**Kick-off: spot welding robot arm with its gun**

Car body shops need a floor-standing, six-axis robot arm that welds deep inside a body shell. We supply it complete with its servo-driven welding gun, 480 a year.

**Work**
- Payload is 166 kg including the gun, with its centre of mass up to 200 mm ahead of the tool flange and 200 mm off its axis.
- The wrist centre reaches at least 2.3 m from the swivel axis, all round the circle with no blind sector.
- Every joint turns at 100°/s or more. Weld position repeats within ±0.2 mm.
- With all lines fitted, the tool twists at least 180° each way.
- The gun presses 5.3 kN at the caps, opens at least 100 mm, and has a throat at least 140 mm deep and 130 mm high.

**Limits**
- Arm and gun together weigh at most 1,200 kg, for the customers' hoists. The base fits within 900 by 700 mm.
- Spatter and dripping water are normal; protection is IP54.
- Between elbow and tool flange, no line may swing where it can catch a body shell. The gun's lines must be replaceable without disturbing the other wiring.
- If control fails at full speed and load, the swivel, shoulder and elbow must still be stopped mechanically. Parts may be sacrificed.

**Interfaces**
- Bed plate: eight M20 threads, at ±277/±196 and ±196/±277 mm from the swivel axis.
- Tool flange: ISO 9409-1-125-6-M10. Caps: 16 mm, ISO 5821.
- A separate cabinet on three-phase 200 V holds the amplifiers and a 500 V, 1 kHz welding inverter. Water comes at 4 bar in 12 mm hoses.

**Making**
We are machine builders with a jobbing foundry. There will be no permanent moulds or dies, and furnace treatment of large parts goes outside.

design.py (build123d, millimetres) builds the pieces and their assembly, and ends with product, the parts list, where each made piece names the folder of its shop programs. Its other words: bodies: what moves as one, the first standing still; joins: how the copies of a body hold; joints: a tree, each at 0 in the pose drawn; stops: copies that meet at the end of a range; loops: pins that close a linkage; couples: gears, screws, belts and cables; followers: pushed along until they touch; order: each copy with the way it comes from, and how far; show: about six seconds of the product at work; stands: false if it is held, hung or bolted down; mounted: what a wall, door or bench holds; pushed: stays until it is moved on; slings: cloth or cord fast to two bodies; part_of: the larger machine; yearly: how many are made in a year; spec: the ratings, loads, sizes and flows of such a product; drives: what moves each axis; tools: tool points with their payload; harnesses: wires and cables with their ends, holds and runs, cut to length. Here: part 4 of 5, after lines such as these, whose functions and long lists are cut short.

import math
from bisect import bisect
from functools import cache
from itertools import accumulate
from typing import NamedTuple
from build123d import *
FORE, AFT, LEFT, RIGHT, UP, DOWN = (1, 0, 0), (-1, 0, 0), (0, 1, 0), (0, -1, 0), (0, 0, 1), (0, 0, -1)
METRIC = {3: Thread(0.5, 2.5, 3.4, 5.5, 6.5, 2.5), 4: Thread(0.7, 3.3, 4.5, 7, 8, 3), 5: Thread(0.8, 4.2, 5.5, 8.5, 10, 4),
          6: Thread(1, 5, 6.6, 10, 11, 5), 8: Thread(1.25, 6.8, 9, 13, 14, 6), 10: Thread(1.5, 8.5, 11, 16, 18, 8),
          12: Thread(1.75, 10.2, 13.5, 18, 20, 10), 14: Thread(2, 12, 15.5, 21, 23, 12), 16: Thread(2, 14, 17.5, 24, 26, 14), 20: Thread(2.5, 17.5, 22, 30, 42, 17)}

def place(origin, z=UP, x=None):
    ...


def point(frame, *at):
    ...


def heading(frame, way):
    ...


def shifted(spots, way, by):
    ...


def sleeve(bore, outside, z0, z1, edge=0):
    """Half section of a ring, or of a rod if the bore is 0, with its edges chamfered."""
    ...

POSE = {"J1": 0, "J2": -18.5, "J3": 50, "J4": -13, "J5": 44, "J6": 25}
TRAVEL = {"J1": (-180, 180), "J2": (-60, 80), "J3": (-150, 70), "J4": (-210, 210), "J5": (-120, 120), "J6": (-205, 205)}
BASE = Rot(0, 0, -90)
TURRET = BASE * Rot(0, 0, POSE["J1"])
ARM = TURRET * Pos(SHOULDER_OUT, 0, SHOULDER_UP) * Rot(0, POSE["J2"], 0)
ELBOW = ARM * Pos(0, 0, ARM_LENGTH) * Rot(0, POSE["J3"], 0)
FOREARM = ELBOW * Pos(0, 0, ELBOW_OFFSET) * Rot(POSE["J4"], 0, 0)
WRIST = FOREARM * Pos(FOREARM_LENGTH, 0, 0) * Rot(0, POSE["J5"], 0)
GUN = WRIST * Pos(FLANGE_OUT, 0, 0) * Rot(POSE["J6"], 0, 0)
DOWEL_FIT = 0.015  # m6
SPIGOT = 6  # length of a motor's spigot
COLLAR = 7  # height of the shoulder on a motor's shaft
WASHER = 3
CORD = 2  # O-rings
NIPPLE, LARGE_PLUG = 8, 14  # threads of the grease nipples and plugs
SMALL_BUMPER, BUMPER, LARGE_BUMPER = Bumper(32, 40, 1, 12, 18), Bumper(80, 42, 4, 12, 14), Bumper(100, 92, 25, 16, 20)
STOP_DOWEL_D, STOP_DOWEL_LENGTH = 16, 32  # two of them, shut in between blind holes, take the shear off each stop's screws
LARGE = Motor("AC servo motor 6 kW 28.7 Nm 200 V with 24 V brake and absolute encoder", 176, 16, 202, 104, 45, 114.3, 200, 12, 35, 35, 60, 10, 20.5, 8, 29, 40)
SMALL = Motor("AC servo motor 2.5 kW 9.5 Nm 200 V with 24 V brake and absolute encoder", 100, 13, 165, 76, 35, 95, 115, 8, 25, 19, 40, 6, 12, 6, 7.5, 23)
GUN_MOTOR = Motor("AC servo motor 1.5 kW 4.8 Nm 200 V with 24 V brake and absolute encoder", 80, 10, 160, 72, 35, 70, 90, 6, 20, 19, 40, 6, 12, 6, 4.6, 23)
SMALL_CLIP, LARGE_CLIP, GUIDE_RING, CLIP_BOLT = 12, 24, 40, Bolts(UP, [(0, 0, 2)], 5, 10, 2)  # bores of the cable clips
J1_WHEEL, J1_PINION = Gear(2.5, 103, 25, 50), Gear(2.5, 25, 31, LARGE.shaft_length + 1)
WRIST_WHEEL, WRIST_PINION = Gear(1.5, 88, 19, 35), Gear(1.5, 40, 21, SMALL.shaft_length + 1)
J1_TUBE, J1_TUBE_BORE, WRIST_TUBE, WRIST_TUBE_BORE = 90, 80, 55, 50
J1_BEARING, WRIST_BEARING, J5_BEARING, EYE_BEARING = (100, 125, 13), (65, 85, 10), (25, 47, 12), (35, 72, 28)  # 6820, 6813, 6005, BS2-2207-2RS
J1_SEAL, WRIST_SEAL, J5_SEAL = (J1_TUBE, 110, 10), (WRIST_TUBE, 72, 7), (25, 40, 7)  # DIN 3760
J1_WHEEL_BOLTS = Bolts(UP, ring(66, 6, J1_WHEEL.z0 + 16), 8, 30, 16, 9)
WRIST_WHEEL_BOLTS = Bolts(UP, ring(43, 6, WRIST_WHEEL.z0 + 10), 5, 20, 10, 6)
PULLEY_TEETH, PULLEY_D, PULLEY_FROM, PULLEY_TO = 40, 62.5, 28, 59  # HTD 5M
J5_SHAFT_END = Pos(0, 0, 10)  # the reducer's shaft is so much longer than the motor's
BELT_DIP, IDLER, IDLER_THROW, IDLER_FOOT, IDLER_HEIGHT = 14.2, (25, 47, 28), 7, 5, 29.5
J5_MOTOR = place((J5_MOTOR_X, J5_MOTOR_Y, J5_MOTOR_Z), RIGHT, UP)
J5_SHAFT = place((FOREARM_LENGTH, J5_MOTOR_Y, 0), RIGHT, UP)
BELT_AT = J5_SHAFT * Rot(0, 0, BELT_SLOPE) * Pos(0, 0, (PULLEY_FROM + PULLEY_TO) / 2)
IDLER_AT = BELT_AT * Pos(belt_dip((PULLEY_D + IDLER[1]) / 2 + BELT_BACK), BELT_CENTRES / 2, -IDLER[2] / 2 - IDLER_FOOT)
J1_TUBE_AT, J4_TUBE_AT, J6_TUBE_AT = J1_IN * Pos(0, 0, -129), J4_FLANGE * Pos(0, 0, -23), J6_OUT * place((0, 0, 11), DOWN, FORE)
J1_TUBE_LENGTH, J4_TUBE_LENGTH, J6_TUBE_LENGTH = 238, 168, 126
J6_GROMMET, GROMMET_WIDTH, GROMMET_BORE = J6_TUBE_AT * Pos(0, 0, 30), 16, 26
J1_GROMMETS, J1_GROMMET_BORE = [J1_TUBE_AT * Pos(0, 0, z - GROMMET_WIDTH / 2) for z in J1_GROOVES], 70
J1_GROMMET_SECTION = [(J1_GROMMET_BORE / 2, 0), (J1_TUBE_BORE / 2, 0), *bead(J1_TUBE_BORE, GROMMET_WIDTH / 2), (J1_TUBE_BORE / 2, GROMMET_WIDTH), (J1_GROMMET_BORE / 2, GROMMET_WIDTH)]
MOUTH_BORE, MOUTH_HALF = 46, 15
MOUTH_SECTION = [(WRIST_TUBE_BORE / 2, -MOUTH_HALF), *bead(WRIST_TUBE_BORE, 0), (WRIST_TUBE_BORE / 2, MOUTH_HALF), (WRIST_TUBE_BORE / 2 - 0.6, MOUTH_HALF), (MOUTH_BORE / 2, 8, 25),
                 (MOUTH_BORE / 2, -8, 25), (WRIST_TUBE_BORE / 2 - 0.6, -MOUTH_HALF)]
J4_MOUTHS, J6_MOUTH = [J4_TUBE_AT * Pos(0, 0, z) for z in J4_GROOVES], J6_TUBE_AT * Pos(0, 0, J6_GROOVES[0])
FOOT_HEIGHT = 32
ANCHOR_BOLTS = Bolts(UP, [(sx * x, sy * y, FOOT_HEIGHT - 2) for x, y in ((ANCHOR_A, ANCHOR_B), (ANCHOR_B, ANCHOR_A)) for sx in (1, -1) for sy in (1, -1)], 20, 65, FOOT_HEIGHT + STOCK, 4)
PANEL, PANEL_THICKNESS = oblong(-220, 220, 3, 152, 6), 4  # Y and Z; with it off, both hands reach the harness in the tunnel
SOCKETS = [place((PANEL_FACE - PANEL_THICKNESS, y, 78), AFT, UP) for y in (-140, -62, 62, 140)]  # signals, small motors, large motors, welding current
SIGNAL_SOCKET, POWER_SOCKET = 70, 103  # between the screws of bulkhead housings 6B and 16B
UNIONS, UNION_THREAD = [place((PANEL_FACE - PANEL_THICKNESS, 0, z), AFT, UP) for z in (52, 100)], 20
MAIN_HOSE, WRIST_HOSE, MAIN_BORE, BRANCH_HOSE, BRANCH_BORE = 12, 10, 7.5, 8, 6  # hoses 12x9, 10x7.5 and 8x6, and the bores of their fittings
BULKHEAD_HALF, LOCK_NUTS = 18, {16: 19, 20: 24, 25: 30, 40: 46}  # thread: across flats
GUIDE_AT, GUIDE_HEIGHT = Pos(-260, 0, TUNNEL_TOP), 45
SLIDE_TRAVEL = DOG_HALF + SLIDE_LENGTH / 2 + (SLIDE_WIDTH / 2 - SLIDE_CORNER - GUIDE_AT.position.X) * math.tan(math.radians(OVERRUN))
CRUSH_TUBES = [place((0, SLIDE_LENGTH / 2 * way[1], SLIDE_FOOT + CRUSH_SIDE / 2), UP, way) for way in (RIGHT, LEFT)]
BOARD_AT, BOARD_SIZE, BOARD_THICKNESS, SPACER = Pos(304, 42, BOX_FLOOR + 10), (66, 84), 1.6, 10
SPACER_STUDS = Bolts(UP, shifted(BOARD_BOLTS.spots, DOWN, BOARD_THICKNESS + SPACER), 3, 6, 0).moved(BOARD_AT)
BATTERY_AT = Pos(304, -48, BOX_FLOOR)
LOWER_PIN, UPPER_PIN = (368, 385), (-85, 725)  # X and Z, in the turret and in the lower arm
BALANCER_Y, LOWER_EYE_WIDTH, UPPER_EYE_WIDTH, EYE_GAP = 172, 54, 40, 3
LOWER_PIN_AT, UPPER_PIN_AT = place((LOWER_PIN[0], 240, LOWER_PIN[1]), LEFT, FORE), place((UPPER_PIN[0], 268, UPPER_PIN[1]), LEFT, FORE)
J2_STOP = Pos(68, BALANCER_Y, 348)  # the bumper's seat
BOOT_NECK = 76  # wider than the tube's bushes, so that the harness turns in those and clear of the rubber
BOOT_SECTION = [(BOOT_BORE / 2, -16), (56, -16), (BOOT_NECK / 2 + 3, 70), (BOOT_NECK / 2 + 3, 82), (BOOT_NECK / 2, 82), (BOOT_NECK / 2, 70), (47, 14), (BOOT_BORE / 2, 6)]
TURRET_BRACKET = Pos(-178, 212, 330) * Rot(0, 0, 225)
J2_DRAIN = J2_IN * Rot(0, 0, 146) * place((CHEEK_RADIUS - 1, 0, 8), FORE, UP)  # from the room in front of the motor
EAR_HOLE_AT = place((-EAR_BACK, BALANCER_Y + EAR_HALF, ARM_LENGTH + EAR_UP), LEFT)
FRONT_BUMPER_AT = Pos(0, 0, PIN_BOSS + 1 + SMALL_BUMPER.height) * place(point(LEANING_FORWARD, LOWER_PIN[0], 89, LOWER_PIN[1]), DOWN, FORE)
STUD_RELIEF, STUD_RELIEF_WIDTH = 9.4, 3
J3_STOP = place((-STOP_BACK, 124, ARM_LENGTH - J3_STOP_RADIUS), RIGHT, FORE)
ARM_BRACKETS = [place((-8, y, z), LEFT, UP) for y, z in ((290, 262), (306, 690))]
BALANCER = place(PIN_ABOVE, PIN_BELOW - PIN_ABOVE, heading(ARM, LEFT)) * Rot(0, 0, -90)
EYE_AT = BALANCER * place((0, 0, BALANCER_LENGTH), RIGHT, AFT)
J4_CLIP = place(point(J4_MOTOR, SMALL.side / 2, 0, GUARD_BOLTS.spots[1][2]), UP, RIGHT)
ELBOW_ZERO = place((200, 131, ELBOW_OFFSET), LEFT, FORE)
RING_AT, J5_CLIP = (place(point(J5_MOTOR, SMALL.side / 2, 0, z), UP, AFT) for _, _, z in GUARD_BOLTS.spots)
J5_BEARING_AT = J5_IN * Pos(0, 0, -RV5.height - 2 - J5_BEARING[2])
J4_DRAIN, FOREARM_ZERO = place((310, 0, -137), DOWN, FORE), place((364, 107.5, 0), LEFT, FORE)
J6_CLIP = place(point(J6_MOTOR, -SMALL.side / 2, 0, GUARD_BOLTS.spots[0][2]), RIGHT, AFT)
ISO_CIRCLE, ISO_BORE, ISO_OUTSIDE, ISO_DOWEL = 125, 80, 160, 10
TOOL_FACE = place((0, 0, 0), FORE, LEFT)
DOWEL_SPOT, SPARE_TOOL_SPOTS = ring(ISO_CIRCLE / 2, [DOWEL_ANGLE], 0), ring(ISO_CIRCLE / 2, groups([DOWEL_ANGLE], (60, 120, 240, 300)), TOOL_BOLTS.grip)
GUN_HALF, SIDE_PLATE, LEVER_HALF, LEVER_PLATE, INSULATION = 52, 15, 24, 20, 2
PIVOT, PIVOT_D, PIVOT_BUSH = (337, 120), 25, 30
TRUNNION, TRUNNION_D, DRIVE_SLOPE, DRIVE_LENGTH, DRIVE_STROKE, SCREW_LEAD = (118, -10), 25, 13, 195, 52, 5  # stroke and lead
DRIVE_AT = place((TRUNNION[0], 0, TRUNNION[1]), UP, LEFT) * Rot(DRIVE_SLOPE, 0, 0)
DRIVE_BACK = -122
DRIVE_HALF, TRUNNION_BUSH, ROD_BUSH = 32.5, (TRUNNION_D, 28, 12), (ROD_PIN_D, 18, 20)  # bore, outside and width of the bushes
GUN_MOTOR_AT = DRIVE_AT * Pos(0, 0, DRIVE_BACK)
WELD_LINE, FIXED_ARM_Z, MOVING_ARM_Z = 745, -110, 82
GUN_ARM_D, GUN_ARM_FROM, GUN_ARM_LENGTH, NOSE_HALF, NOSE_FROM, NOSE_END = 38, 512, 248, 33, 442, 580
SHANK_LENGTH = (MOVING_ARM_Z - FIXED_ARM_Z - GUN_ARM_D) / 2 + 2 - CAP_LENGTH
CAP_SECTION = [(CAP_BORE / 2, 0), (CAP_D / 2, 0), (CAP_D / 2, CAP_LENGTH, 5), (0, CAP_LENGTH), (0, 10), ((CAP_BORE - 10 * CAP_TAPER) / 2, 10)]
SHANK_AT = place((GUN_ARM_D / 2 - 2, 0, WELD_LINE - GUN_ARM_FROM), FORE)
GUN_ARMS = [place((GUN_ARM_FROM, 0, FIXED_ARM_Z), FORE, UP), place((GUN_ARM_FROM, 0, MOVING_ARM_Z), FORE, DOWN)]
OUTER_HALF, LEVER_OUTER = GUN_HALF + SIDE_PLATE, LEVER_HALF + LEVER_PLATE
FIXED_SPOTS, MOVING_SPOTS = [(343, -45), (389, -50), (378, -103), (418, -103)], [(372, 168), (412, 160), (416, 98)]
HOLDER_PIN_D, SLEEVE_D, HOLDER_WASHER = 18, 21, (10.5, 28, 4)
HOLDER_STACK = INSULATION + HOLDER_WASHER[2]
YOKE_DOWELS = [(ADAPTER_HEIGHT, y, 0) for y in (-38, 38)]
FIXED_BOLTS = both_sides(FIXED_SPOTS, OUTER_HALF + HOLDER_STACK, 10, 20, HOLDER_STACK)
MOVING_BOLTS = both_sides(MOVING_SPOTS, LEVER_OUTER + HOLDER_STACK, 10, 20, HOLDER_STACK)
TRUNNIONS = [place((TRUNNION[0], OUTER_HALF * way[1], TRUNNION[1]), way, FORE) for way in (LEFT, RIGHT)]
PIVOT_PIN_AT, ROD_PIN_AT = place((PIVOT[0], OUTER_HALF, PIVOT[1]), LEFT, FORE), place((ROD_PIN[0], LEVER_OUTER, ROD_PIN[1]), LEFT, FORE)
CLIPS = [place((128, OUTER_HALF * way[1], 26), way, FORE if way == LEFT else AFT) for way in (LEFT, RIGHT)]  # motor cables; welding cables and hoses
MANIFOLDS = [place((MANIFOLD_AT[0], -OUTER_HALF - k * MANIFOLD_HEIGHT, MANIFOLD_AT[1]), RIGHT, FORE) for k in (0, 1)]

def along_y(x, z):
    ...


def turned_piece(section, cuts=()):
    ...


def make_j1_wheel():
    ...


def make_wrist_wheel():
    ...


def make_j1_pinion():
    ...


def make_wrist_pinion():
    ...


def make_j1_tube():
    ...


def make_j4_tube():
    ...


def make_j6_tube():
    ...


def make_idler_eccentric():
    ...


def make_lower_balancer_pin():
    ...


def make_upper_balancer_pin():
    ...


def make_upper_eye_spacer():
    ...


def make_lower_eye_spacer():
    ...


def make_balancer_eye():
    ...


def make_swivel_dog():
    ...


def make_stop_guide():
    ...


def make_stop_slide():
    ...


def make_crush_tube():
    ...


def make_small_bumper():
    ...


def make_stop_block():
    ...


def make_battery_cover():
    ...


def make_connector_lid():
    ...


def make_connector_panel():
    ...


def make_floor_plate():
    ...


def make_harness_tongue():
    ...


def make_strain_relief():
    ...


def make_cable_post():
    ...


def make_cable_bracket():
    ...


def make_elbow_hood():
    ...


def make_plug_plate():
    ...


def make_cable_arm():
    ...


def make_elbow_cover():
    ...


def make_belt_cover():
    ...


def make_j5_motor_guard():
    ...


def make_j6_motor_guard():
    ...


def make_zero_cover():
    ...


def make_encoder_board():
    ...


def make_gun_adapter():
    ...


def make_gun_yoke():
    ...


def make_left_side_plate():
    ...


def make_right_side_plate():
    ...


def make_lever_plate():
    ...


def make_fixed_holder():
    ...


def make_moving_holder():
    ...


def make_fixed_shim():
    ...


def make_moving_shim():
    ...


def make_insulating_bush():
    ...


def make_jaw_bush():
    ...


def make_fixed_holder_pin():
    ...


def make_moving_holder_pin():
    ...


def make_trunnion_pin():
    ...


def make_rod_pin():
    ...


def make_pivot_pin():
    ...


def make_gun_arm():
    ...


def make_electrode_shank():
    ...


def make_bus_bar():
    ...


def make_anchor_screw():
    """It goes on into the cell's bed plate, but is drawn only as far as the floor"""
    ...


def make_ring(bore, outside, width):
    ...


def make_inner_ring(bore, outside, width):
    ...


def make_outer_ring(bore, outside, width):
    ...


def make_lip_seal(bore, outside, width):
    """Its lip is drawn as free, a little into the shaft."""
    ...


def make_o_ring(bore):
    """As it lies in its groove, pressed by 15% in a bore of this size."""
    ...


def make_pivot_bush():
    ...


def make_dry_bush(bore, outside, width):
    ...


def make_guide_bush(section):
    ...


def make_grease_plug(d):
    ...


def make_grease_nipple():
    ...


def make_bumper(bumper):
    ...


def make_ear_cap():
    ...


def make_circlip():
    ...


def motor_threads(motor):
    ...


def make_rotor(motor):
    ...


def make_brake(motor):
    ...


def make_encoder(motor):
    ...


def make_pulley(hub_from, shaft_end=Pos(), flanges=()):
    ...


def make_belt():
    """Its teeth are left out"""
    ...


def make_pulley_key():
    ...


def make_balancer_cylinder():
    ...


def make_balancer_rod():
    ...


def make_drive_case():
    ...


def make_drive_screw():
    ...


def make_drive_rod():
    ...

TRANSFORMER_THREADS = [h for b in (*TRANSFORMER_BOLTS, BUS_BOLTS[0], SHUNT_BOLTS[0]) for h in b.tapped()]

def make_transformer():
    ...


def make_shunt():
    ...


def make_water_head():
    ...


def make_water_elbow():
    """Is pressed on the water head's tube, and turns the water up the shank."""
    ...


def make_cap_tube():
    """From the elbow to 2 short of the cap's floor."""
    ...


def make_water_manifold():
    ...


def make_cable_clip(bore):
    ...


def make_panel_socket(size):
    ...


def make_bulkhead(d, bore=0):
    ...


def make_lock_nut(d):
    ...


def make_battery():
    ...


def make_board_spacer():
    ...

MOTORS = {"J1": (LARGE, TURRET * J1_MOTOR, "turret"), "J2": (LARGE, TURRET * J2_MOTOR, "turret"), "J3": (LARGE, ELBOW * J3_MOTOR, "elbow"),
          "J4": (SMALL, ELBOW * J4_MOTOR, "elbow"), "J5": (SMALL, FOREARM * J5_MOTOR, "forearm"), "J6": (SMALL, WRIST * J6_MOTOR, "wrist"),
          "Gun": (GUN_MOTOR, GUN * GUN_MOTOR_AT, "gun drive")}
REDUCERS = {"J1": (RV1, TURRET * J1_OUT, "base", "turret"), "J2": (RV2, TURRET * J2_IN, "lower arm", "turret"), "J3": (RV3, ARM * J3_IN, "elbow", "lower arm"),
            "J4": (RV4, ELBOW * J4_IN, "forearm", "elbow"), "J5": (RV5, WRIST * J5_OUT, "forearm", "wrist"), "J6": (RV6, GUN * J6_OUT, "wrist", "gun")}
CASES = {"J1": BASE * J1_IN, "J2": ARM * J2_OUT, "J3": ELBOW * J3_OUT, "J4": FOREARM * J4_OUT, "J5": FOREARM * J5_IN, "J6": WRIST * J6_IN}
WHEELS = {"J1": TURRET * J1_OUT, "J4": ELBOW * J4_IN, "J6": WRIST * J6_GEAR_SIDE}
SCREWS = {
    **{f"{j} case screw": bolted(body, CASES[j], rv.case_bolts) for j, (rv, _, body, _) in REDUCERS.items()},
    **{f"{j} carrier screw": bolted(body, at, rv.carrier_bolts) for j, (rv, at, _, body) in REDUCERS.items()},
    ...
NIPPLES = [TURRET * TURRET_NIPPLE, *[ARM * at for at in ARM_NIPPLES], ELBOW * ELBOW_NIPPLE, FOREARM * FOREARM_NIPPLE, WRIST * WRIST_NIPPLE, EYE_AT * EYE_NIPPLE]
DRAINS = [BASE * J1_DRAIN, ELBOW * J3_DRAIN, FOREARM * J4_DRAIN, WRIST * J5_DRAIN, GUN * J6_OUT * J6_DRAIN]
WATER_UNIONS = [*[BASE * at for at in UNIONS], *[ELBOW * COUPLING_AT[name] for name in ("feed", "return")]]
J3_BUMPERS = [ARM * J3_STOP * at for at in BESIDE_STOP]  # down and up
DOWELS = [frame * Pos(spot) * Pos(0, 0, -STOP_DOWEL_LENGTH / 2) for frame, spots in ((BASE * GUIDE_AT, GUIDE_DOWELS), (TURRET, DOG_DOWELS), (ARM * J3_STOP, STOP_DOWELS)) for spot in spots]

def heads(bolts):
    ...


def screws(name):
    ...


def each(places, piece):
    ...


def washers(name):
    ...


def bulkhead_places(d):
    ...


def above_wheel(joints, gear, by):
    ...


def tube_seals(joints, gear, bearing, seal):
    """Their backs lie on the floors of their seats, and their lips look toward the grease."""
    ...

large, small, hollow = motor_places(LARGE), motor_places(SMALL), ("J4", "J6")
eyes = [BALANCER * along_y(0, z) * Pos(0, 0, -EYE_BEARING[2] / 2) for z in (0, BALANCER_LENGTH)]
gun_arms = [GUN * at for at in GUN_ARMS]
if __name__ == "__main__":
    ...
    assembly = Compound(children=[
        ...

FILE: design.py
        GUN * GUN_MOTOR_AT * make_rotor(GUN_MOTOR),  # Gun motor rotor-1
        GUN * GUN_MOTOR_AT * make_brake(GUN_MOTOR),  # Gun motor brake-1
        GUN * GUN_MOTOR_AT * make_encoder(GUN_MOTOR),  # Gun motor encoder-1
        GUN * GUN_MOTOR_AT * Pos(0, 0, SPIGOT / 2) * make_o_ring(GUN_MOTOR.spigot),  # Gun motor O-ring-1
        WHEELS["J1"] * make_j1_wheel(),  # J1 wheel-1
        large[0] * make_j1_pinion(),  # J1 pinion-1
        *each([WHEELS[j] for j in hollow], make_wrist_wheel()),  # Wrist wheel
        *each([MOTORS[j][1] for j in hollow], make_wrist_pinion()),  # Wrist pinion
        *each(above_wheel(["J1"], J1_WHEEL, 0), make_inner_ring(*J1_BEARING)),  # J1 wheel bearing inner
        *each(above_wheel(["J1"], J1_WHEEL, 0), make_outer_ring(*J1_BEARING)),  # J1 wheel bearing outer
        *tube_seals(["J1"], J1_WHEEL, J1_BEARING, J1_SEAL),  # J1 tube seal
        *each(above_wheel(hollow, WRIST_WHEEL, 0), make_inner_ring(*WRIST_BEARING)),  # Wrist wheel bearing inner
        *each(above_wheel(hollow, WRIST_WHEEL, 0), make_outer_ring(*WRIST_BEARING)),  # Wrist wheel bearing outer
        *tube_seals(hollow, WRIST_WHEEL, WRIST_BEARING, WRIST_SEAL),  # Wrist tube seal
        BASE * J1_TUBE_AT * make_j1_tube(),  # J1 tube-1
        FOREARM * J4_TUBE_AT * make_j4_tube(),  # J4 tube-1
        GUN * J6_TUBE_AT * make_j6_tube(),  # J6 tube-1

        *each([BASE * at for at in J1_GROMMETS], make_guide_bush(J1_GROMMET_SECTION)),  # J1 grommet
        BASE * J1_TUBE_AT * Pos(0, 0, J1_TUBE_LENGTH) * turned_piece(BOOT_SECTION),  # J1 boot-1
        GUN * J6_GROMMET * make_ring(GROMMET_BORE, WRIST_TUBE_BORE, GROMMET_WIDTH),  # J6 grommet-1
        *each([*[FOREARM * at for at in J4_MOUTHS], GUN * J6_MOUTH], make_guide_bush(MOUTH_SECTION)),  # Mouth bush
        *each([GUN * CLIPS[0], FOREARM * J5_CLIP, WRIST * J6_CLIP], make_cable_clip(SMALL_CLIP)),  # Small cable clip
        *each([GUN * CLIPS[1], ELBOW * J4_CLIP], make_cable_clip(LARGE_CLIP)),  # Large cable clip
        FOREARM * RING_AT * make_cable_clip(GUIDE_RING),  # Guide ring-1
        FOREARM * J5_BEARING_AT * make_inner_ring(*J5_BEARING),  # Pulley bearing inner-1
        FOREARM * J5_BEARING_AT * make_outer_ring(*J5_BEARING),  # Pulley bearing outer-1
        FOREARM * J5_BEARING_AT * Pos(0, 0, -1 - J5_SEAL[2]) * make_lip_seal(*J5_SEAL),  # Pulley seal-1
        FOREARM * J5_MOTOR * make_pulley(COLLAR, flanges=(PULLEY_FROM, PULLEY_TO - 2)),  # Motor pulley-1
        FOREARM * J5_SHAFT * make_pulley(PULLEY_FROM, J5_SHAFT_END),  # Reducer pulley-1
        FOREARM * J5_SHAFT * make_pulley_key(),  # Pulley key-1
        FOREARM * BELT_AT * make_belt(),  # Timing belt-1
        FOREARM * IDLER_AT * make_idler_eccentric(),  # Idler eccentric-1
        FOREARM * IDLER_AT * Pos(0, 0, IDLER_FOOT) * make_inner_ring(*IDLER),  # Idler inner-1
        FOREARM * IDLER_AT * Pos(0, 0, IDLER_FOOT) * make_outer_ring(*IDLER),  # Idler outer-1
        *each(NIPPLES, make_grease_nipple()),  # Grease nipple
        *each(DRAINS, make_grease_plug(NIPPLE)),  # Grease plug
        TURRET * J2_DRAIN * make_grease_plug(LARGE_PLUG),  # Large grease plug-1
        BALANCER * make_balancer_cylinder(),  # Balancer cylinder-1
        BALANCER * make_balancer_rod(),  # Balancer rod-1
        EYE_AT * make_balancer_eye(),  # Balancer eye-1
        *each(eyes, make_inner_ring(*EYE_BEARING)),  # Eye bearing inner
        *each(eyes, make_outer_ring(*EYE_BEARING)),  # Eye bearing outer
        *each([BALANCER * along_y(0, 0), EYE_AT], make_circlip()),  # Circlip
        ARM * place((UPPER_PIN[0], BALANCER_Y, UPPER_PIN[1]), RIGHT) * make_upper_eye_spacer(),  # Upper eye spacer-1
        TURRET * place((LOWER_PIN[0], BALANCER_Y, LOWER_PIN[1]), RIGHT) * make_lower_eye_spacer(),  # Lower eye spacer-1
        ARM * UPPER_PIN_AT * make_upper_balancer_pin(),  # Upper balancer pin-1
        TURRET * LOWER_PIN_AT * make_lower_balancer_pin(),  # Lower balancer pin-1
        TURRET * make_swivel_dog(),  # Swivel dog-1
        BASE * GUIDE_AT * make_stop_guide(),  # Stop guide-1
        BASE * GUIDE_AT * make_stop_slide(),  # Stop slide-1
        *each([BASE * GUIDE_AT * at for at in CRUSH_TUBES], make_crush_tube()),  # Crush tube
        ARM * J3_STOP * make_stop_block(),  # Stop block-1
        *each(DOWELS, turned_piece(sleeve(0, STOP_DOWEL_D + DOWEL_FIT, 0, STOP_DOWEL_LENGTH, 1))),  # Stop dowel
        *each(J3_BUMPERS, make_bumper(BUMPER)),  # Bumper
        TURRET * J2_STOP * make_bumper(LARGE_BUMPER),  # Large bumper-1
        ARM * FRONT_BUMPER_AT * make_small_bumper(),  # Small bumper-1
        *each([ELBOW * ELBOW_ZERO, FOREARM * FOREARM_ZERO], make_zero_cover()),  # Zero cover
        *washers("J4 case screw"),  # J4 washer
        *washers("J5 carrier screw"),  # J5 washer
        ARM * EAR_HOLE_AT * make_ear_cap(),  # Ear cap-1
        *each(heads([ANCHOR_BOLTS.moved(BASE)]), make_ring(21, 37, WASHER)),  # Anchor washer
        *each(heads([ANCHOR_BOLTS.moved(BASE * Pos(0, 0, WASHER))]), make_anchor_screw()),  # Anchor screw
        BASE * make_battery_cover(),  # Battery cover-1
        BASE * make_connector_lid(),  # Connector lid-1
        BASE * make_connector_panel(),  # Connector panel-1
        BASE * make_harness_tongue(),  # Harness tongue-1
        BASE * make_floor_plate(),  # Floor plate-1
        BASE * SOCKETS[0] * make_panel_socket(SIGNAL_SOCKET),  # Signal socket-1
        *each([BASE * at for at in SOCKETS[1:]], make_panel_socket(POWER_SOCKET)),  # Panel socket
        *each(WATER_UNIONS, make_bulkhead(UNION_THREAD, MAIN_BORE)),  # Water union
        *each(WATER_UNIONS, make_lock_nut(UNION_THREAD)),  # Union nut
        *each(bulkhead_places(40), make_bulkhead(40)),  # Welding coupling
        *each(bulkhead_places(40), make_lock_nut(40)),  # Welding coupling nut
        *each(bulkhead_places(25), make_bulkhead(25)),  # Power coupling
        *each(bulkhead_places(25), make_lock_nut(25)),  # Power coupling nut
        *each(bulkhead_places(16), make_bulkhead(16)),  # Encoder coupling
        *each(bulkhead_places(16), make_lock_nut(16)),  # Encoder coupling nut
        BASE * BOARD_AT * make_encoder_board(),  # Encoder board-1
        *each(heads([SPACER_STUDS.moved(BASE)]), make_board_spacer()),  # Board spacer
        BASE * BATTERY_AT * make_battery(),  # Battery-1
        BASE * make_strain_relief(),  # Strain relief-1
        TURRET * make_cable_post(),  # Cable post-1
        *each([TURRET * TURRET_BRACKET, *[ARM * at for at in ARM_BRACKETS]], make_cable_bracket()),  # Cable bracket
        ELBOW * make_elbow_hood(),  # Elbow hood-1
        ELBOW * make_plug_plate(),  # Plug plate-1
        ELBOW * make_cable_arm(),  # Cable arm-1
        ELBOW * make_elbow_cover(),  # Elbow cover-1
        FOREARM * make_belt_cover(),  # Belt cover-1
        FOREARM * make_j5_motor_guard(),  # J5 motor guard-1
        WRIST * make_j6_motor_guard(),  # J6 motor guard-1
        GUN * TOOL_FACE * make_gun_adapter(),  # Gun adapter-1
        *each([GUN * TOOL_FACE * Pos(DOWEL_SPOT[0]) * Pos(0, 0, -9), *[GUN * place(spot, FORE) for spot in shifted(YOKE_DOWELS, AFT, 11)]], make_ring(0, ISO_DOWEL, 20)),  # Dowel
        GUN * make_gun_yoke(),  # Gun yoke-1
        GUN * make_left_side_plate(),  # Left side plate-1
        GUN * make_right_side_plate(),  # Right side plate-1
        *each([GUN, GUN * Pos(0, -LEVER_HALF - LEVER_OUTER, 0)], make_lever_plate()),  # Lever plate
        GUN * make_fixed_holder(),  # Fixed holder-1
        GUN * make_moving_holder(),  # Moving holder-1
        *each([GUN * Pos(0, y, 0) for y in (GUN_HALF - INSULATION, -GUN_HALF)], make_fixed_shim()),  # Fixed shim
        *each([GUN * Pos(0, y, 0) for y in (LEVER_HALF - INSULATION, -LEVER_HALF)], make_moving_shim()),  # Moving shim
        *each([GUN * along_y(*spot) for spot in FIXED_SPOTS], make_fixed_holder_pin()),  # Fixed holder pin
        *each([GUN * along_y(*spot) for spot in MOVING_SPOTS], make_moving_holder_pin()),  # Moving holder pin
        *each([GUN * at * Pos(0, 0, -HOLDER_STACK) for at in heads(FIXED_BOLTS)], make_insulating_bush()),  # Insulating bush
        *each([GUN * at * Pos(0, 0, -HOLDER_STACK) for at in heads(MOVING_BOLTS)], make_jaw_bush()),  # Jaw bush
        *each([GUN * at * Pos(0, 0, -HOLDER_WASHER[2]) for at in heads(FIXED_BOLTS + MOVING_BOLTS)], make_ring(*HOLDER_WASHER)),  # Holder washer
        *each([GUN * place((PIVOT[0], LEVER_OUTER * way[1], PIVOT[1]), way) for way in (LEFT, RIGHT)], make_pivot_bush()),  # Pivot bush
        *each([GUN * at for at in TRUNNIONS], make_trunnion_pin()),  # Trunnion pin
        GUN * ROD_PIN_AT * make_rod_pin(),  # Rod pin-1
        GUN * PIVOT_PIN_AT * make_pivot_pin(),  # Pivot pin-1
        GUN * DRIVE_AT * make_drive_case(),  # Gun drive case-1
        GUN * DRIVE_AT * make_drive_screw(),  # Gun ball screw-1
        GUN * DRIVE_AT * make_drive_rod(),  # Gun push rod-1
        *each([GUN * DRIVE_AT * place((DRIVE_HALF * way[0], 0, 0), way) for way in (FORE, AFT)], make_dry_bush(*TRUNNION_BUSH)),  # Trunnion bush
        *each([GUN * DRIVE_AT * place(((LEVER_HALF - 1) * way[0], 0, DRIVE_LENGTH), way) for way in (FORE, AFT)], make_dry_bush(*ROD_BUSH)),  # Rod bush
        GUN * make_transformer(),  # Transformer-1
        GUN * make_shunt(),  # Shunt-1
        GUN * make_bus_bar(),  # Bus bar-1
        *each([GUN * at for at in MANIFOLDS], make_water_manifold()),  # Water manifold
        *each(gun_arms, make_gun_arm()),  # Gun arm
        *each([GUN * place((GUN_ARM_FROM, 0, z), FORE, UP) for z in (FIXED_ARM_Z, MOVING_ARM_Z)], make_water_head()),  # Water head
        *each(gun_arms, make_water_elbow()),  # Water elbow
        *each([at * SHANK_AT for at in gun_arms], make_cap_tube()),  # Cap tube
        *each([at * SHANK_AT for at in gun_arms], make_electrode_shank()),  # Electrode shank
        *each([at * SHANK_AT * Pos(0, 0, SHANK_LENGTH) for at in gun_arms], turned_piece(CAP_SECTION)),  # Electrode cap
        *screws("J1 case screw"),  # J1 case screw
        *screws("J2 case screw"),  # J2 case screw
        *screws("J3 case screw"),  # J3 case screw
        *screws("J4 case screw"),  # J4 case screw
        *screws("J5 case screw"),  # J5 case screw
        *screws("J6 case screw"),  # J6 case screw
        *screws("J1 carrier screw"),  # J1 carrier screw
        *screws("J2 carrier screw"),  # J2 carrier screw
        *screws("J3 carrier screw"),  # J3 carrier screw
        *screws("J4 carrier screw"),  # J4 carrier screw
        *screws("J5 carrier screw"),  # J5 carrier screw
        *screws("J6 carrier screw"),  # J6 carrier screw
        *screws("J1 motor screw"),  # J1 motor screw
        *screws("J2 motor screw"),  # J2 motor screw
        *screws("J3 motor screw"),  # J3 motor screw
        *screws("J4 motor screw"),  # J4 motor screw
        *screws("J5 motor screw"),  # J5 motor screw
        *screws("J6 motor screw"),  # J6 motor screw
        *screws("Gun motor screw"),  # Gun motor screw
        *screws("J1 end screw"),  # J1 end screw
        *screws("J2 end screw"),  # J2 end screw
        *screws("J3 end screw"),  # J3 end screw
        *screws("J4 end screw"),  # J4 end screw
        *screws("J5 end screw"),  # J5 end screw
        *screws("J6 end screw"),  # J6 end screw
        *screws("J1 wheel screw"),  # J1 wheel screw
        *screws("J4 wheel screw"),  # J4 wheel screw
        *screws("J6 wheel screw"),  # J6 wheel screw
        *screws("Pulley screw"),  # Pulley screw
        *screws("Idler screw"),  # Idler screw
        *screws("Relief screw"),  # Relief screw
        *screws("Earth screw"),  # Earth screw
        *screws("Battery cover screw"),  # Battery cover screw
        *screws("Lid screw"),  # Lid screw
        *screws("Panel screw"),  # Panel screw
        *screws("Socket screw"),  # Socket screw
        *screws("Tongue screw"),  # Tongue screw
        *screws("Floor screw"),  # Floor screw
        *screws("Guide screw"),  # Guide screw
        *screws("Crush tube screw"),  # Crush tube screw
        *screws("J3 stop screw"),  # J3 stop screw
        *screws("Board screw"),  # Board screw
        *screws("Battery screw"),  # Battery screw
        *screws("Dog screw"),  # Dog screw
        *screws("Post screw"),  # Post screw
        *screws("Turret bracket screw"),  # Turret bracket screw
        *screws("Lower pin screw"),  # Lower pin screw
        *screws("Upper pin screw"),  # Upper pin screw
        *screws("Bracket screw"),  # Bracket screw
        *screws("Eye screw"),  # Eye screw
        *screws("Elbow cover screw"),  # Elbow cover screw
        *screws("Hood screw"),  # Hood screw
        *screws("Cable arm screw"),  # Cable arm screw
        *screws("Belt cover screw"),  # Belt cover screw
        *screws("J5 guard screw"),  # J5 guard screw
        *screws("J6 guard screw"),  # J6 guard screw
        *screws("Tool screw"),  # Tool screw
        *screws("Yoke screw"),  # Yoke screw
        *screws("Side plate screw"),  # Side plate screw
        *screws("Transformer screw"),  # Transformer screw
        *screws("Fixed holder screw"),  # Fixed holder screw
        *screws("Moving holder screw"),  # Moving holder screw
        *screws("Fixed clamp screw"),  # Fixed clamp screw
        *screws("Moving clamp screw"),  # Moving clamp screw
        *screws("Trunnion screw"),  # Trunnion screw
        *screws("Pivot screw"),  # Pivot screw
        *screws("Rod pin screw"),  # Rod pin screw
        *screws("Clip screw"),  # Clip screw
        *screws("J4 clip screw"),  # J4 clip screw
        *screws("Motor clip screw"),  # Motor clip screw
        *screws("J6 clip screw"),  # J6 clip screw
        *screws("Elbow zero screw"),  # Elbow zero screw
        *screws("Forearm zero screw"),  # Forearm zero screw
        *screws("Bus bar screw"),  # Bus bar screw
        *screws("Manifold screw"),  # Manifold screw
        *screws("Terminal screw"),  # Terminal screw
        *screws("Shunt screw"),  # Shunt screw
    ])


# ---------------------------------------------------------------- product

CREAM, BLACK, CHARCOAL = "#dddbc9 paint", "#1b1b1e paint", "#2e3034 paint"
REDUCER_PARTS = {"reducer case": 1, "main bearing": 2, "main seal": 1, "carrier": 1, "cycloid disc": 2, "crank": 3}
MOTOR_NAMES = {"J1": ("Large", 1), "J2": ("Large", 2), "J3": ("Large", 3), "J4": ("Small", 1), "J5": ("Small", 2), "J6": ("Small", 3), "Gun": ("Gun", 1)}
ON_SHAFT = {"J1": "J1 pinion-1", "J2": "J2 input gear-1", "J3": "J3 input gear-1", "J4": "Wrist pinion-1", "J5": "Motor pulley-1", "J6": "Wrist pinion-2"}


def copies(name, last=None, first=1):
    return [f"{name}-{k}" for k in range(first, (last or len(heads(SCREWS[name][1]))) + 1)]


def made(material, finish, *names):
    return {name: {"folder": name.lower().replace(" ", "_"), "material": material, "finish": finish} for name in names}


def thread(d, start, end, male=False, pitch=None):
    return {"male": male, "d": d, "pitch": pitch or METRIC[d].pitch, "from": start, "to": end}


def bought(title, grams, finish="steel", material="steel", tapped=(), threads=()):
    threads = [*threads, *[thread(h.d, a, b) for h in tapped for a, b in zip(h.spots, shifted(h.spots, h.way, -h.thread))]]
    return {"bought": title, "grams": round(grams), "finish": finish, "material": material, **({"threads": threads} if threads else {})}


def rubber(title, grams):
    return bought(title, grams, "black rubber", "rubber NBR")


def buffer(bumper, grams):
    return bought(f"solid urethane bumper {bumper.d}x{bumper.height}, 92 Shore A, with M{bumper.thread} stud", grams, "black plastic", threads=[thread(bumper.thread, (0, 0, 0), (0, 0, -bumper.stud), True)])


def screw_plug(d, grams):
    return bought(f"screw plug M{d} with sealing coat", grams, "zinc steel", threads=[thread(d, (0, 0, 0), (0, 0, -d), True)])


def o_ring(bore):
    return {"bought": f"ORING {bore - 1.7 * CORD:g}x{CORD}"}


def reducer_pieces(joint):
    rv = REDUCERS[joint][0]
    grams, through = 1000 * rv.kg, rv.carrier_bolts.way == DOWN
    screwed = {"J1": J1_WHEEL_BOLTS, "J4": WRIST_WHEEL_BOLTS, "J5": SMALL.end_bolt.moved(J5_SHAFT_END), "J6": WRIST_WHEEL_BOLTS}.get(joint)
    return {f"{joint} reducer case": bought(rv.title, 0.34 * grams, CREAM, tapped=rv.case_bolts.tapped() if through else ()),
            f"{joint} carrier": bought(rv.title, 0.42 * grams, tapped=() if through else rv.carrier_bolts.tapped()),
            f"{joint} main bearing": bought(rv.title, 0.02 * grams), f"{joint} main seal": rubber(rv.title, 0.001 * grams),
            f"{joint} cycloid disc": bought(rv.title, 0.07 * grams), f"{joint} crank": bought(rv.title, 0.011 * grams),
            f"{joint} input gear": bought(rv.title, (0.025 if screwed else 0.017) * grams, tapped=screwed.tapped() if screwed else ()), f"{joint} case O-ring": o_ring(rv.body)}


def motor_pieces(name, motor):
    grams = 1000 * motor.kg
    return {f"{name} motor stator": bought(motor.title, 0.66 * grams, BLACK, tapped=motor_threads(motor)), f"{name} motor rotor": bought(motor.title, 0.22 * grams, tapped=motor.end_bolt.tapped()),
            f"{name} motor brake": bought(motor.title, 0.11 * grams), f"{name} motor encoder": bought(motor.title, 0.01 * grams, "green plastic"), f"{name} motor O-ring": o_ring(motor.spigot)}


def bearing_pieces(name, title, grams):
    return {f"{name} inner": bought(title, 0.4 * grams), f"{name} outer": bought(title, 0.6 * grams)}


def bulkhead_pieces(name, nut, title, d, grams):
    return {name: bought(title, grams, "nickel", "brass", threads=[thread(d, (0, 0, 0), (0, 0, -BULKHEAD_HALF), True, 1.5)]),
            nut: bought(f"lock nut M{d}x1.5", LOCK_NUTS[d] ** 2 / 70, "nickel", "brass", threads=[thread(d, (0, 0, -PANEL_THICKNESS), (0, 0, -PANEL_THICKNESS - 6), pitch=1.5)])}


def motor_copies(joint, *parts):
    name, number = MOTOR_NAMES[joint]
    return [f"{name} motor {part}-{number}" for part in parts]


def reducer_copies(joint, *parts):
    return [c for part in parts or REDUCER_PARTS for c in copies(f"{joint} {part}", REDUCER_PARTS[part])]


def end_washer(joint):
    return "{} end washer-{}".format(*MOTOR_NAMES[joint])


GAS_SPRING = "nitrogen gas spring balancer 32 kN at 165 bar, stroke 230, with charging valve"
GUN_DRIVE = "ball screw cylinder 20x5, 13 kN, stroke 60"
PIECES = {
    **made("ductile iron", CREAM, "Base", "Turret", "Lower arm"),
    **made("aluminium A356", CREAM, "Elbow housing", "Forearm", "Wrist body"),  # heat treated to T6 before they are machined
    **made("steel C45", "nickel", "Tool flange"),
    **made("steel C45", "blackened steel", "Balancer eye", "Swivel dog", "Stop guide", "Stop slide", "Stop block"),
    **made("alloy steel 42CrMo4", "blackened steel", "Upper balancer pin", "Lower balancer pin"),  # all pins are of quenched and tempered bar
    **made("alloy steel 42CrMo4", "nickel", "Trunnion pin", "Rod pin", "Pivot pin", "Fixed holder pin", "Moving holder pin"),
    **made("case-hardening steel 16MnCr5", "steel", "J1 wheel", "J1 pinion", "Wrist wheel", "Wrist pinion"),
    **made("steel C45", "blackened steel", "J1 tube", "J4 tube", "J6 tube", "Upper eye spacer", "Lower eye spacer", "Idler eccentric"),
    **made("steel DC01", CREAM, "Battery cover", "Connector panel", "Belt cover"),
    **made("steel DC01", BLACK, "Connector lid", "Cable bracket", "Strain relief", "Harness tongue", "Floor plate", "Plug plate"),
    **made("steel DC01", CHARCOAL, "Elbow cover", "J5 motor guard", "J6 motor guard", "Zero cover"),
    **made("structural steel S355", "blackened steel", "Crush tube"),
    **made("structural steel S355", BLACK, "Cable post", "Elbow hood", "Cable arm"),
    **made("aluminium 7075-T6", "aluminium", "Gun adapter", "Left side plate", "Right side plate", "Lever plate"),
    **made("aluminium 5052-H32", "aluminium", "Small bumper"),  # its stud gets locking compound
    **made("aluminium 6061-T6", "aluminium", "Fixed holder", "Moving holder"),
    **made("aluminium 7075-T6", "black anodised aluminium", "Gun yoke"),
    **made("phenolic laminate", "#3a2a22 plastic", "Fixed shim", "Moving shim", "Insulating bush", "Jaw bush"),
    **made("copper CuCr1Zr", "copper", "Gun arm", "Electrode shank"),  # age-hardened bar, which keeps its strength when hot
    **made("copper", "tin", "Bus bar"),
    **made("FR4", "green plastic", "Encoder board"),
    **{name: piece for joint in REDUCERS for name, piece in reducer_pieces(joint).items()},
    **motor_pieces("Large", LARGE), **motor_pieces("Small", SMALL), **motor_pieces("Gun", GUN_MOTOR),
    **bearing_pieces("J1 wheel bearing", "ball bearing 6820 100x125x13", 310), **bearing_pieces("Wrist wheel bearing", "ball bearing 6813 65x85x10", 125),
    **bearing_pieces("Pulley bearing", "ball bearing 6005 25x47x12", 80), **bearing_pieces("Eye bearing", "sealed spherical roller bearing BS2-2207-2RS 35x72x28", 520),
    **bearing_pieces("Idler", "belt tension roller 25x47x28 on two rows of balls, sealed", 180),
    # Class 12.9, with locking compound that also seals the threads; carriers' faces and covers' rims get liquid gasket
    **{name: {"bought": f"ISO4762 M{bolts[0].d}x{bolts[0].length}", "finish": "blackened steel"} for name, (_, bolts) in SCREWS.items()},
    "Large end washer": bought("shaft end washer 44x9x3", 34), "Small end washer": bought("shaft end washer 28x6.6x3", 14),
    "J1 tube seal": rubber("shaft seal 90x110x10", 30), "Wrist tube seal": rubber("shaft seal 55x72x7", 14), "Pulley seal": rubber("shaft seal 25x40x7", 7),
    "Motor pulley": bought("timing pulley HTD 5M-25 40 teeth with hub and flanges, bore 19 keyed", 235, "aluminium", "aluminium"),
    "Reducer pulley": bought("steel timing pulley HTD 5M-25 40 teeth, bore 19 keyed", 590),
    "Pulley key": bought("parallel key DIN 6885 6x6x20", 6),
    "Timing belt": rubber("timing belt HTD 880-5M-25, high-power grade", 85),
    "Grease nipple": bought("grease nipple M8", 6, "zinc steel", threads=[thread(NIPPLE, (0, 0, 0), (0, 0, -6), True)]),
    "Grease plug": screw_plug(NIPPLE, 2), "Large grease plug": screw_plug(LARGE_PLUG, 14),
    "Bumper": buffer(BUMPER, 370), "Large bumper": buffer(LARGE_BUMPER, 1080),
    "Stop dowel": bought(f"hardened dowel pin ISO 8734 {STOP_DOWEL_D} m6 x {STOP_DOWEL_LENGTH}", 50),
    "J4 washer": bought("hardened washer 8.4x17x2, 45 HRC", 3, "blackened steel"), "J5 washer": bought("hardened washer 10.5x22x3, 45 HRC", 7, "blackened steel"),
    "Ear cap": rubber("push-in rubber cap 32 for an 8 mm hole", 10), "J1 boot": rubber(f"conical cable boot {J1_TUBE} to {BOOT_NECK}", 190),
    "Circlip": {**bought("circlip DIN 472 72x2.5", 18, "blackened steel", "spring steel"), "flexible": True},
    "Balancer cylinder": bought(GAS_SPRING, 17000, "#45474d paint"), "Balancer rod": bought(GAS_SPRING, 6000, "chrome"),
    "Anchor screw": {**bought("socket head anchor screw M20x65, class 12.9", 230, "blackened steel", threads=[thread(20, (0, 0, 0), (0, 0, -FOOT_HEIGHT), True)]), "hosted": True},
    "Anchor washer": {"bought": "ISO7089 M20", "finish": "blackened steel"}, "Dowel": {"bought": "ISO2338 10x20"},
    "Signal socket": bought("heavy-duty bulkhead connector, size 6B, 250 V, with gasket and locking levers", 150, "grey paint", "aluminium"),
    "Panel socket": bought("heavy-duty modular bulkhead connector, size 16B, 690 V, with gasket, locking levers and coding pins", 290, "grey paint", "aluminium"),
    **bulkhead_pieces("Water union", "Union nut", "bulkhead union M20 with collets for 12 or 10 mm hose", UNION_THREAD, 70),
    **bulkhead_pieces("Welding coupling", "Welding coupling nut", "bulkhead feed-through connector M40, 5 pins, 630 V 70 A", 40, 210),
    **bulkhead_pieces("Power coupling", "Power coupling nut", "bulkhead feed-through connector M23, 6 pins, 630 V 28 A", 25, 85),
    **bulkhead_pieces("Encoder coupling", "Encoder coupling nut", "screened bulkhead feed-through connector M12, 8 pins", 16, 35),
    "Battery": bought("lithium battery pack 3.6 V 7.2 Ah with protection, for encoder backup", 90, "blue plastic", "ABS"),
    "Board spacer": bought("hexagon spacer M3x10 male-female", 2, "brass", "brass", threads=[thread(3, (0, 0, 0), (0, 0, -6), True), thread(3, (0, 0, SPACER), (0, 0, SPACER - 6))]),
    "J1 grommet": bought(f"split cable guide bush {J1_GROMMET_BORE}x80x16 with snap bead", 22, "white plastic", "PA6"), "J6 grommet": rubber(f"split cable grommet {GROMMET_BORE}x50x16", 26),
    "Mouth bush": bought(f"split bell-mouthed cable guide bush {MOUTH_BORE}x50x30 with snap bead", 11, "black plastic", "PA6"),
    "Small cable clip": bought(f"lined cable clip DIN 3016, {SMALL_CLIP} mm", 7, "black rubber"), "Large cable clip": bought(f"lined cable clip DIN 3016, {LARGE_CLIP} mm", 13, "black rubber"),
    "Guide ring": bought("lined cable clip DIN 3016, 40 mm", 20, "black rubber"),
    "Holder washer": bought("heavy washer DIN 6340 10.5x28x4", 16, "blackened steel"),
    "Pivot bush": bought("self-lubricating flanged bronze bush 25x30x28, PTFE-lined", 90, "bronze", "phosphor bronze"),
    "Trunnion bush": bought("PTFE-lined bronze bush 25x28x12", 12, "bronze", "phosphor bronze"), "Rod bush": bought("PTFE-lined bronze bush 16x18x20", 9, "bronze", "phosphor bronze"),
    "Water manifold": bought("push-in water manifold, one 10 mm hose to three of 8 mm", 45, "black plastic", "PBT-GF30"),
    "Gun drive case": bought(GUN_DRIVE, 1600, BLACK, "aluminium", GUN_MOTOR.bolts.moved(Pos(0, 0, DRIVE_BACK)).tapped()),
    "Gun ball screw": bought(GUN_DRIVE, 520), "Gun push rod": bought(GUN_DRIVE, 1400, "chrome"),
    "Transformer": bought("MFDC welding transformer 500 V 45 kVA, water cooled, with thermal switch", 11000, "#8d8d96 paint", tapped=TRANSFORMER_THREADS),
    "Shunt": bought("braided copper webbing shunt 430 mm2 with pressed, tinned ends", 1150, "copper", "copper webbing"),
    "Water head": bought("electrode cooling head M20 with inner tube and sealing coat", 210, "blackened steel", "brass", threads=[thread(20, (0, 0, 0), (0, 0, 20), True)]),
    "Water elbow": bought("push-on elbow for electrode cooling tubes, 7 to 5", 8, "brass", "brass"), "Cap tube": bought("electrode cooling tube 5x0.5", 5, "brass", "brass"),
    "Electrode cap": bought("electrode cap ISO 5821 F16x20", 24, "copper", "copper"),
}
STUD_ENDS = [(0, 0, -STUD_RELIEF_WIDTH), (0, 0, -SMALL_BUMPER.stud)]
PIECES["Small bumper"]["threads"] = [thread(SMALL_BUMPER.thread, *STUD_ENDS, True)]
PIECES["Lower arm"]["threads"] = [thread(SMALL_BUMPER.thread, *(point(FRONT_BUMPER_AT, *spot) for spot in STUD_ENDS))]

# On the plug plate, in the order of COUPLINGS
BULKHEADS = ["Welding coupling-1", *copies("Power coupling", 3), *copies("Encoder coupling", 3), *copies("Water union", 4, 3)]
BULKHEAD_NUTS = ["Welding coupling nut-1", *copies("Power coupling nut", 3), *copies("Encoder coupling nut", 3), *copies("Union nut", 4, 3)]
BODIES = {
    "base": ["Base-1"],
    "turret": ["Turret-1", "J1 wheel bearing outer-1", "J1 tube seal-1", "Swivel dog-1", "Cable post-1", "Cable bracket-1", "Lower balancer pin-1", "Eye bearing inner-2", "Lower eye spacer-1", "Grease nipple-1",
               "Large grease plug-1", "Large bumper-1", *copies("Stop dowel", 4, 3)],
    "stop slide": ["Stop slide-1", *copies("Crush tube", 2)],
    "lower arm": ["Lower arm-1", "Upper balancer pin-1", "Eye bearing inner-1", "Upper eye spacer-1", "Stop block-1", *copies("Stop dowel", 6, 5), *copies("Bumper", 2), "Small bumper-1", "Ear cap-1",
                  *copies("Cable bracket", 3, 2), *copies("Grease nipple", 3, 2)],
    "balancer": ["Balancer cylinder-1", "Eye bearing outer-1", "Circlip-1"],
    "balancer rod": ["Balancer rod-1", "Balancer eye-1", "Eye bearing outer-2", "Circlip-2", "Grease nipple-7"],
    "elbow": ["Elbow housing-1", "Wrist wheel bearing outer-1", "Wrist tube seal-1", "Elbow hood-1", "Plug plate-1",
              *BULKHEADS, *BULKHEAD_NUTS, "Cable arm-1", "Large cable clip-2", "Elbow cover-1", "Grease nipple-4", "Grease plug-2", "Zero cover-1"],
    "forearm": ["Forearm-1", "J4 tube-1", "Small cable clip-2", "Guide ring-1", "Pulley bearing outer-1", "Pulley seal-1", "Timing belt-1", "Belt cover-1", "J5 motor guard-1", "Grease nipple-5",
                "Grease plug-3", "Idler eccentric-1", "Idler inner-1", *copies("Mouth bush", 2), *copies("J4 washer", 16), "Zero cover-2"],
    "wrist": ["Wrist body-1", "Wrist wheel bearing outer-2", "Wrist tube seal-2", "J6 motor guard-1", "Grease nipple-6", "Grease plug-4", "Small cable clip-3", *copies("J5 washer", 9)],
    "gun": ["Tool flange-1", "J6 tube-1", "J6 grommet-1", "Mouth bush-3", "Grease plug-5", "Small cable clip-1", "Large cable clip-1", "Gun adapter-1", *copies("Dowel", 3), "Gun yoke-1", "Left side plate-1", "Right side plate-1", "Fixed holder-1", *copies("Fixed shim", 2),
            *copies("Fixed holder pin", 4), *copies("Insulating bush", 8), *copies("Holder washer", 8), *copies("Water manifold", 2), *copies("Trunnion pin", 2), "Pivot pin-1", "Transformer-1", "Shunt-1", "Bus bar-1",
            "Gun arm-1", "Water head-1", "Water elbow-1", "Cap tube-1", "Electrode shank-1", "Electrode cap-1"],
    "jaw": [*copies("Lever plate", 2), "Moving holder-1", *copies("Moving shim", 2), *copies("Moving holder pin", 3), *copies("Jaw bush", 6), *copies("Holder washer", 14, 9), *copies("Pivot bush", 2), "Rod pin-1",
            "Gun arm-2", "Water head-2", "Water elbow-2", "Cap tube-2", "Electrode shank-2", "Electrode cap-2"],
    "gun drive": ["Gun drive case-1", *copies("Trunnion bush", 2)],
    "push rod": ["Gun push rod-1", *copies("Rod bush", 2)],
    "J1 input": ["J1 input gear-1", "J1 wheel-1", "J1 wheel bearing inner-1"],

    "J4 input": ["J4 input gear-1", "Wrist wheel-1", "Wrist wheel bearing inner-1"],
    "J5 input": ["J5 input gear-1", "Reducer pulley-1", "Pulley key-1", "Pulley bearing inner-1", "Small end washer-4"],
    "J5 idler": ["Idler outer-1"],
    "J6 input": ["J6 input gear-1", "Wrist wheel-2", "Wrist wheel bearing inner-2"],
    **{f"{j} rotor": [*motor_copies(j, "rotor"), ON_SHAFT[j], end_washer(j)] for j in REDUCERS},
    "Gun rotor": ["Gun motor rotor-1", "Gun ball screw-1"],
}
for joint, (_, _, case_body, carrier_body) in REDUCERS.items():
    BODIES[case_body] += [*reducer_copies(joint, "reducer case", "main bearing", "main seal"), f"{joint} case O-ring-1"]
    BODIES[carrier_body] += reducer_copies(joint, "carrier", "cycloid disc", "crank")
for joint, (_, _, body) in MOTORS.items():
    BODIES[body] += motor_copies(joint, "stator", "brake", "encoder", "O-ring")
for screw_name, (body, _) in SCREWS.items():
    BODIES[body] += copies(screw_name)

JOINS = [
    *[[a, b, "press"] for a, b in (
        ("J1 tube-1", "Base-1"), ("J4 tube-1", "Forearm-1"), ("J6 tube-1", "Tool flange-1"), ("Dowel-1", "Tool flange-1"), ("Dowel-2", "Gun adapter-1"), ("Dowel-3", "Gun adapter-1"),
        *zip(copies("Stop dowel", 6), ("Base-1", "Base-1", "Turret-1", "Turret-1", "Lower arm-1", "Lower arm-1")),
        ("J6 grommet-1", "J6 tube-1"),  # rubber, squeezed between harness and tube, drawn as fitted
        ("J1 tube seal-1", "Turret-1"), ("Wrist tube seal-1", "Elbow housing-1"), ("Wrist tube seal-2", "Wrist body-1"), ("Pulley seal-1", "Forearm-1"),  # sold oversize, drawn as fitted
        ("Ear cap-1", "Lower arm-1"),  # rubber, drawn as fitted
        ("J1 wheel bearing inner-1", "J1 wheel-1"), ("Wrist wheel bearing inner-1", "Wrist wheel-1"), ("Wrist wheel bearing inner-2", "Wrist wheel-2"),
        ("Pulley bearing inner-1", "J5 input gear-1"), ("Pulley bearing outer-1", "Forearm-1"), ("Idler inner-1", "Idler eccentric-1"), ("J1 boot-1", "J1 tube-1"),
        ("Eye bearing outer-1", "Balancer cylinder-1"), ("Eye bearing outer-2", "Balancer eye-1"))],
    *[[f"{a}-{k}", f"{b}-{k}", "press"] for k in (1, 2) for a, b in (
        ("Pivot bush", "Lever plate"), ("Water elbow", "Water head"), ("Cap tube", "Water elbow"), ("Electrode shank", "Gun arm"), ("Electrode cap", "Electrode shank"))],
    *[[f"{bush}-{k}", host, "press"] for k in (1, 2) for bush, host in (("Trunnion bush", "Gun drive case-1"), ("Rod bush", "Gun push rod-1"))],
    ["Circlip-1", "Balancer cylinder-1", "snap"], ["Circlip-2", "Balancer eye-1", "snap"],
    *[[bush, f"{joint} tube-1", "snap"] for bush, joint in zip(copies("J1 grommet", 2) + copies("Mouth bush", 3), ("J1", "J1", "J4", "J4", "J6"))],
    ["Fixed holder-1", "Gun arm-1", "clamp"], ["Moving holder-1", "Gun arm-2", "clamp"]]


def joint_at(name, on, moves, frame, axis=UP, kind="hinge", **more):
    return {"name": name, "type": kind, "on": on, "moves": moves, "at": point(frame, 0, 0, 0), "axis": heading(frame, axis), **more}


LINKS = ["base", "turret", "lower arm", "elbow", "forearm", "wrist", "gun"]
JOINTS = [
    *[joint_at(j, on, moves, frame, axis, range=[end - POSE[j] for end in TRAVEL[j]])
      for j, on, moves, frame, axis in zip(POSE, LINKS, LINKS[1:], (TURRET, ARM, ELBOW, FOREARM, WRIST, GUN), (UP, LEFT, LEFT, FORE, LEFT, FORE))],
    joint_at("stop slide", "base", "stop slide", BASE * GUIDE_AT, LEFT, "slide", range=[-SLIDE_TRAVEL, SLIDE_TRAVEL]),
    joint_at("balancer swing", "lower arm", "balancer", BALANCER, LEFT),
    joint_at("balancer stroke", "balancer", "balancer rod", BALANCER, kind="slide"),  # 195 of its stroke are used; it is fitted empty and then charged
    joint_at("jaw", "gun", "jaw", GUN * along_y(*PIVOT)),
    joint_at("drive swing", "gun", "gun drive", GUN * along_y(*TRUNNION)),
    joint_at("Gun", "gun drive", "push rod", GUN * DRIVE_AT, kind="slide", range=[-DRIVE_STROKE, 0]),  # the rod has 8 more, for the arms' spring and the caps' wear
    *[joint_at(f"{j} input", MOTORS[j][2], f"{j} input", at) for j, at in {**WHEELS, "J5": FOREARM * J5_SHAFT}.items()],
    joint_at("J5 idler", "forearm", "J5 idler", FOREARM * IDLER_AT),
    *[joint_at(f"{j} rotor", body, f"{j} rotor", at) for j, (_, at, body) in MOTORS.items()]]


def reduced(joint, follows, sense, output="carrier"):
    return {"follows": follows, "drive": joint, "ratio": sense * REDUCERS[joint][0].ratio, "between": [f"{joint} input gear-1", f"{joint} {output}-1"], "unit": True}


def meshed(joint, wheel_copy, wheel, pinion_gear):
    return {"follows": f"{joint} rotor", "drive": f"{joint} input", "ratio": wheel.teeth / pinion_gear.teeth, "between": [ON_SHAFT[joint], wheel_copy]}


COUPLES = [
    reduced("J1", "J1 input", -1), meshed("J1", "J1 wheel-1", J1_WHEEL, J1_PINION), reduced("J2", "J2 rotor", -1, "reducer case"), reduced("J3", "J3 rotor", -1),
    reduced("J4", "J4 input", 1, "reducer case"), meshed("J4", "Wrist wheel-1", WRIST_WHEEL, WRIST_PINION),
    reduced("J5", "J5 input", -1), {"follows": "J5 rotor", "drive": "J5 input", "between": ["Motor pulley-1", "Reducer pulley-1"], "belt": "Timing belt-1"},
    {"follows": "J5 idler", "drive": "J5 input", "between": ["Idler outer-1", "Reducer pulley-1"], "belt": "Timing belt-1", "crossed": True},  # it runs on the belt's back
    reduced("J6", "J6 input", -1), meshed("J6", "Wrist wheel-2", WRIST_WHEEL, WRIST_PINION),
    {"follows": "Gun rotor", "drive": "Gun", "ratio": -360 / SCREW_LEAD, "between": ["Gun ball screw-1", "Gun push rod-1"], "unit": True}]

# Rated and peak torque after the gearing, and speed: the lesser of the reducer's rating and motor x ratio x 0.85, with the motors under 3900 rpm.
# The balancer takes 6700 Nm off J2 leaning forward and 4240 leaning back; with the rated load no pose leaves it more than its rating.
# The gun's are newtons and mm/s at the push rod, of which the jaw brings 0.45 to the caps.
RATINGS = {"J1": (3100, 7800, 125), "J2": (4900, 11000, 115), "J3": (4200, 9300, 121), "J4": (951, 2400, 180), "J5": (951, 2500, 173), "J6": (490, 1250, 260), "Gun": (5400, 13000, 300)}


def put(what, frame=None, way=UP, travel=150):
    what = [what] if isinstance(what, str) else what
    return {"put": what, "from": heading(frame, way), "travel": travel} if frame else {"put": what}


def aside(name, *steps):
    return {"group": name, "steps": list(steps)}


def drive_in(name, *which, travel=0):
    """One step for each group of these screws."""
    steps, first = [], 1
    for bolts in SCREWS[name][1]:
        steps.append({"put": copies(name, first + len(bolts.spots) - 1, first), "from": bolts.way, "travel": travel or bolts.length + bolts.sink + 5})
        first += len(bolts.spots)
    return [steps[k] for k in which] or steps


def mount_motor(joint, *fittings):
    at = MOTORS[joint][1]
    geared = [put(ON_SHAFT[joint], at), put(end_washer(joint), at), *drive_in(f"{joint} end screw")] if joint in ON_SHAFT else []
    return [aside(f"{joint} motor", put(motor_copies(joint, "stator", "rotor", "brake", "encoder")), put(motor_copies(joint, "O-ring"), at), *geared, *fittings),
            put(f"@{joint} motor", at, DOWN, 90), *drive_in(f"{joint} motor screw", travel=MOTORS[joint][0].body + 50)]


def reducer_steps(joint, wheel=None, bearing=None):
    """A reducer with its O-ring and, if it is hollow, its centre wheel and that wheel's bearing."""
    own_input = [] if joint in ("J2", "J3") else [f"{joint} input gear-1"]
    steps = [put(reducer_copies(joint) + own_input), put(f"{joint} case O-ring-1", CASES[joint], DOWN)]
    if wheel:
        steps += [put(wheel, WHEELS[joint]), *drive_in(f"{joint} wheel screw"), put([bearing.format(ring) for ring in ("inner", "outer")], WHEELS[joint])]
    return aside(f"{joint} reducer", *steps)


def electrode_steps(k, side):
    at = GUN * GUN_ARMS[k - 1]
    return [aside(f"{side} water head", put(f"Water head-{k}"), put(f"Water elbow-{k}", at)),
            aside(f"{side} arm", put(f"Gun arm-{k}"), put(f"@{side} water head", at, DOWN, 245), *[put(f"{name}-{k}", at * SHANK_AT) for name in ("Cap tube", "Electrode shank", "Electrode cap")]),
            aside(f"{side} holder", put(f"{side} holder-1"), put(f"@{side} arm", at), *drive_in(f"{side} clamp screw"))]


GUN_STEPS = aside(
    "gun", put("Gun yoke-1"), put("Right side plate-1", GUN, RIGHT), put("Left side plate-1", GUN, LEFT), *drive_in("Side plate screw"),
    aside("gun drive", put(["Gun drive case-1", "Gun ball screw-1", "Gun push rod-1"]), *[put([f"Trunnion bush-{k}", f"Rod bush-{k}"], GUN, way) for k, way in ((1, LEFT), (2, RIGHT))]),
    put("@gun drive", GUN, FORE, 400), put("Trunnion pin-1", GUN, LEFT), put("Trunnion pin-2", GUN, RIGHT), *drive_in("Trunnion screw"), *mount_motor("Gun"),
    aside("transformer", put("Transformer-1"), put("Shunt-1", GUN, AFT, 60), *drive_in("Terminal screw")), put("@transformer", GUN, FORE, 300), *drive_in("Transformer screw"),
    *electrode_steps(1, "Fixed"), put("@Fixed holder", GUN, FORE), put(copies("Fixed shim", 2), GUN, DOWN), put(copies("Fixed holder pin", 4), GUN, LEFT),
    *[put(copies(name, last, last - 3), GUN, way) for name in ("Insulating bush", "Holder washer") for last, way in ((4, LEFT), (8, RIGHT))], *drive_in("Fixed holder screw"),
    put("Bus bar-1", GUN, FORE), *drive_in("Bus bar screw", travel=135), *electrode_steps(2, "Moving"),
    aside("jaw", put("@Moving holder"), put(copies("Moving holder pin", 3), GUN, LEFT), *[step for k, way in ((1, LEFT), (2, RIGHT)) for step in (
        put(f"Moving shim-{k}", GUN, way), put(f"Lever plate-{k}", GUN, way), put([f"Pivot bush-{k}", *copies("Jaw bush", 3 * k, 3 * k - 2)], GUN, way),
        put(copies("Holder washer", 8 + 3 * k, 6 + 3 * k), GUN, way), *drive_in("Moving holder screw", k - 1))]),
    put("@jaw", GUN, FORE, 320), put("Pivot pin-1", GUN, LEFT), *drive_in("Pivot screw"), put("Rod pin-1", GUN, LEFT), *drive_in("Rod pin screw"), *drive_in("Shunt screw"),
    put("Water manifold-1", GUN, RIGHT), put("Water manifold-2", GUN, RIGHT), *drive_in("Manifold screw"),
    put("Small cable clip-1", GUN, LEFT), put("Large cable clip-1", GUN, RIGHT), *drive_in("Clip screw"))
ORDER = [
    put("Base-1"), put("Floor plate-1", BASE, DOWN, 20), *drive_in("Floor screw"), put(copies("Anchor washer", 8), BASE), put(copies("Anchor screw", 8), BASE, UP, 70),
    put("J1 tube-1", BASE), put("J1 grommet-1", BASE, UP, 250), put("J1 grommet-2", BASE),
    put("Harness tongue-1", BASE, AFT, 320), *drive_in("Tongue screw", travel=170),
    aside("slide", put("Stop slide-1"), put(copies("Crush tube", 2), BASE), *drive_in("Crush tube screw", travel=45)),
    put(copies("Stop dowel", 2), BASE), put("@slide", BASE), put("Stop guide-1", BASE), *drive_in("Guide screw"),
    {"put": ["Strain relief-1"], "path": [heading(BASE, move) for move in ((48, 0, 0), (0, 0, 170))]}, *drive_in("Relief screw", travel=170),
    put([*copies("Board spacer", 4), "Battery-1"], BASE, UP, 170), put("Encoder board-1", BASE), *drive_in("Board screw"), *drive_in("Battery screw"),
    reducer_steps("J1", "J1 wheel-1", "J1 wheel bearing {}-1"), put("@J1 reducer", BASE, UP, 250), *drive_in("J1 case screw"),
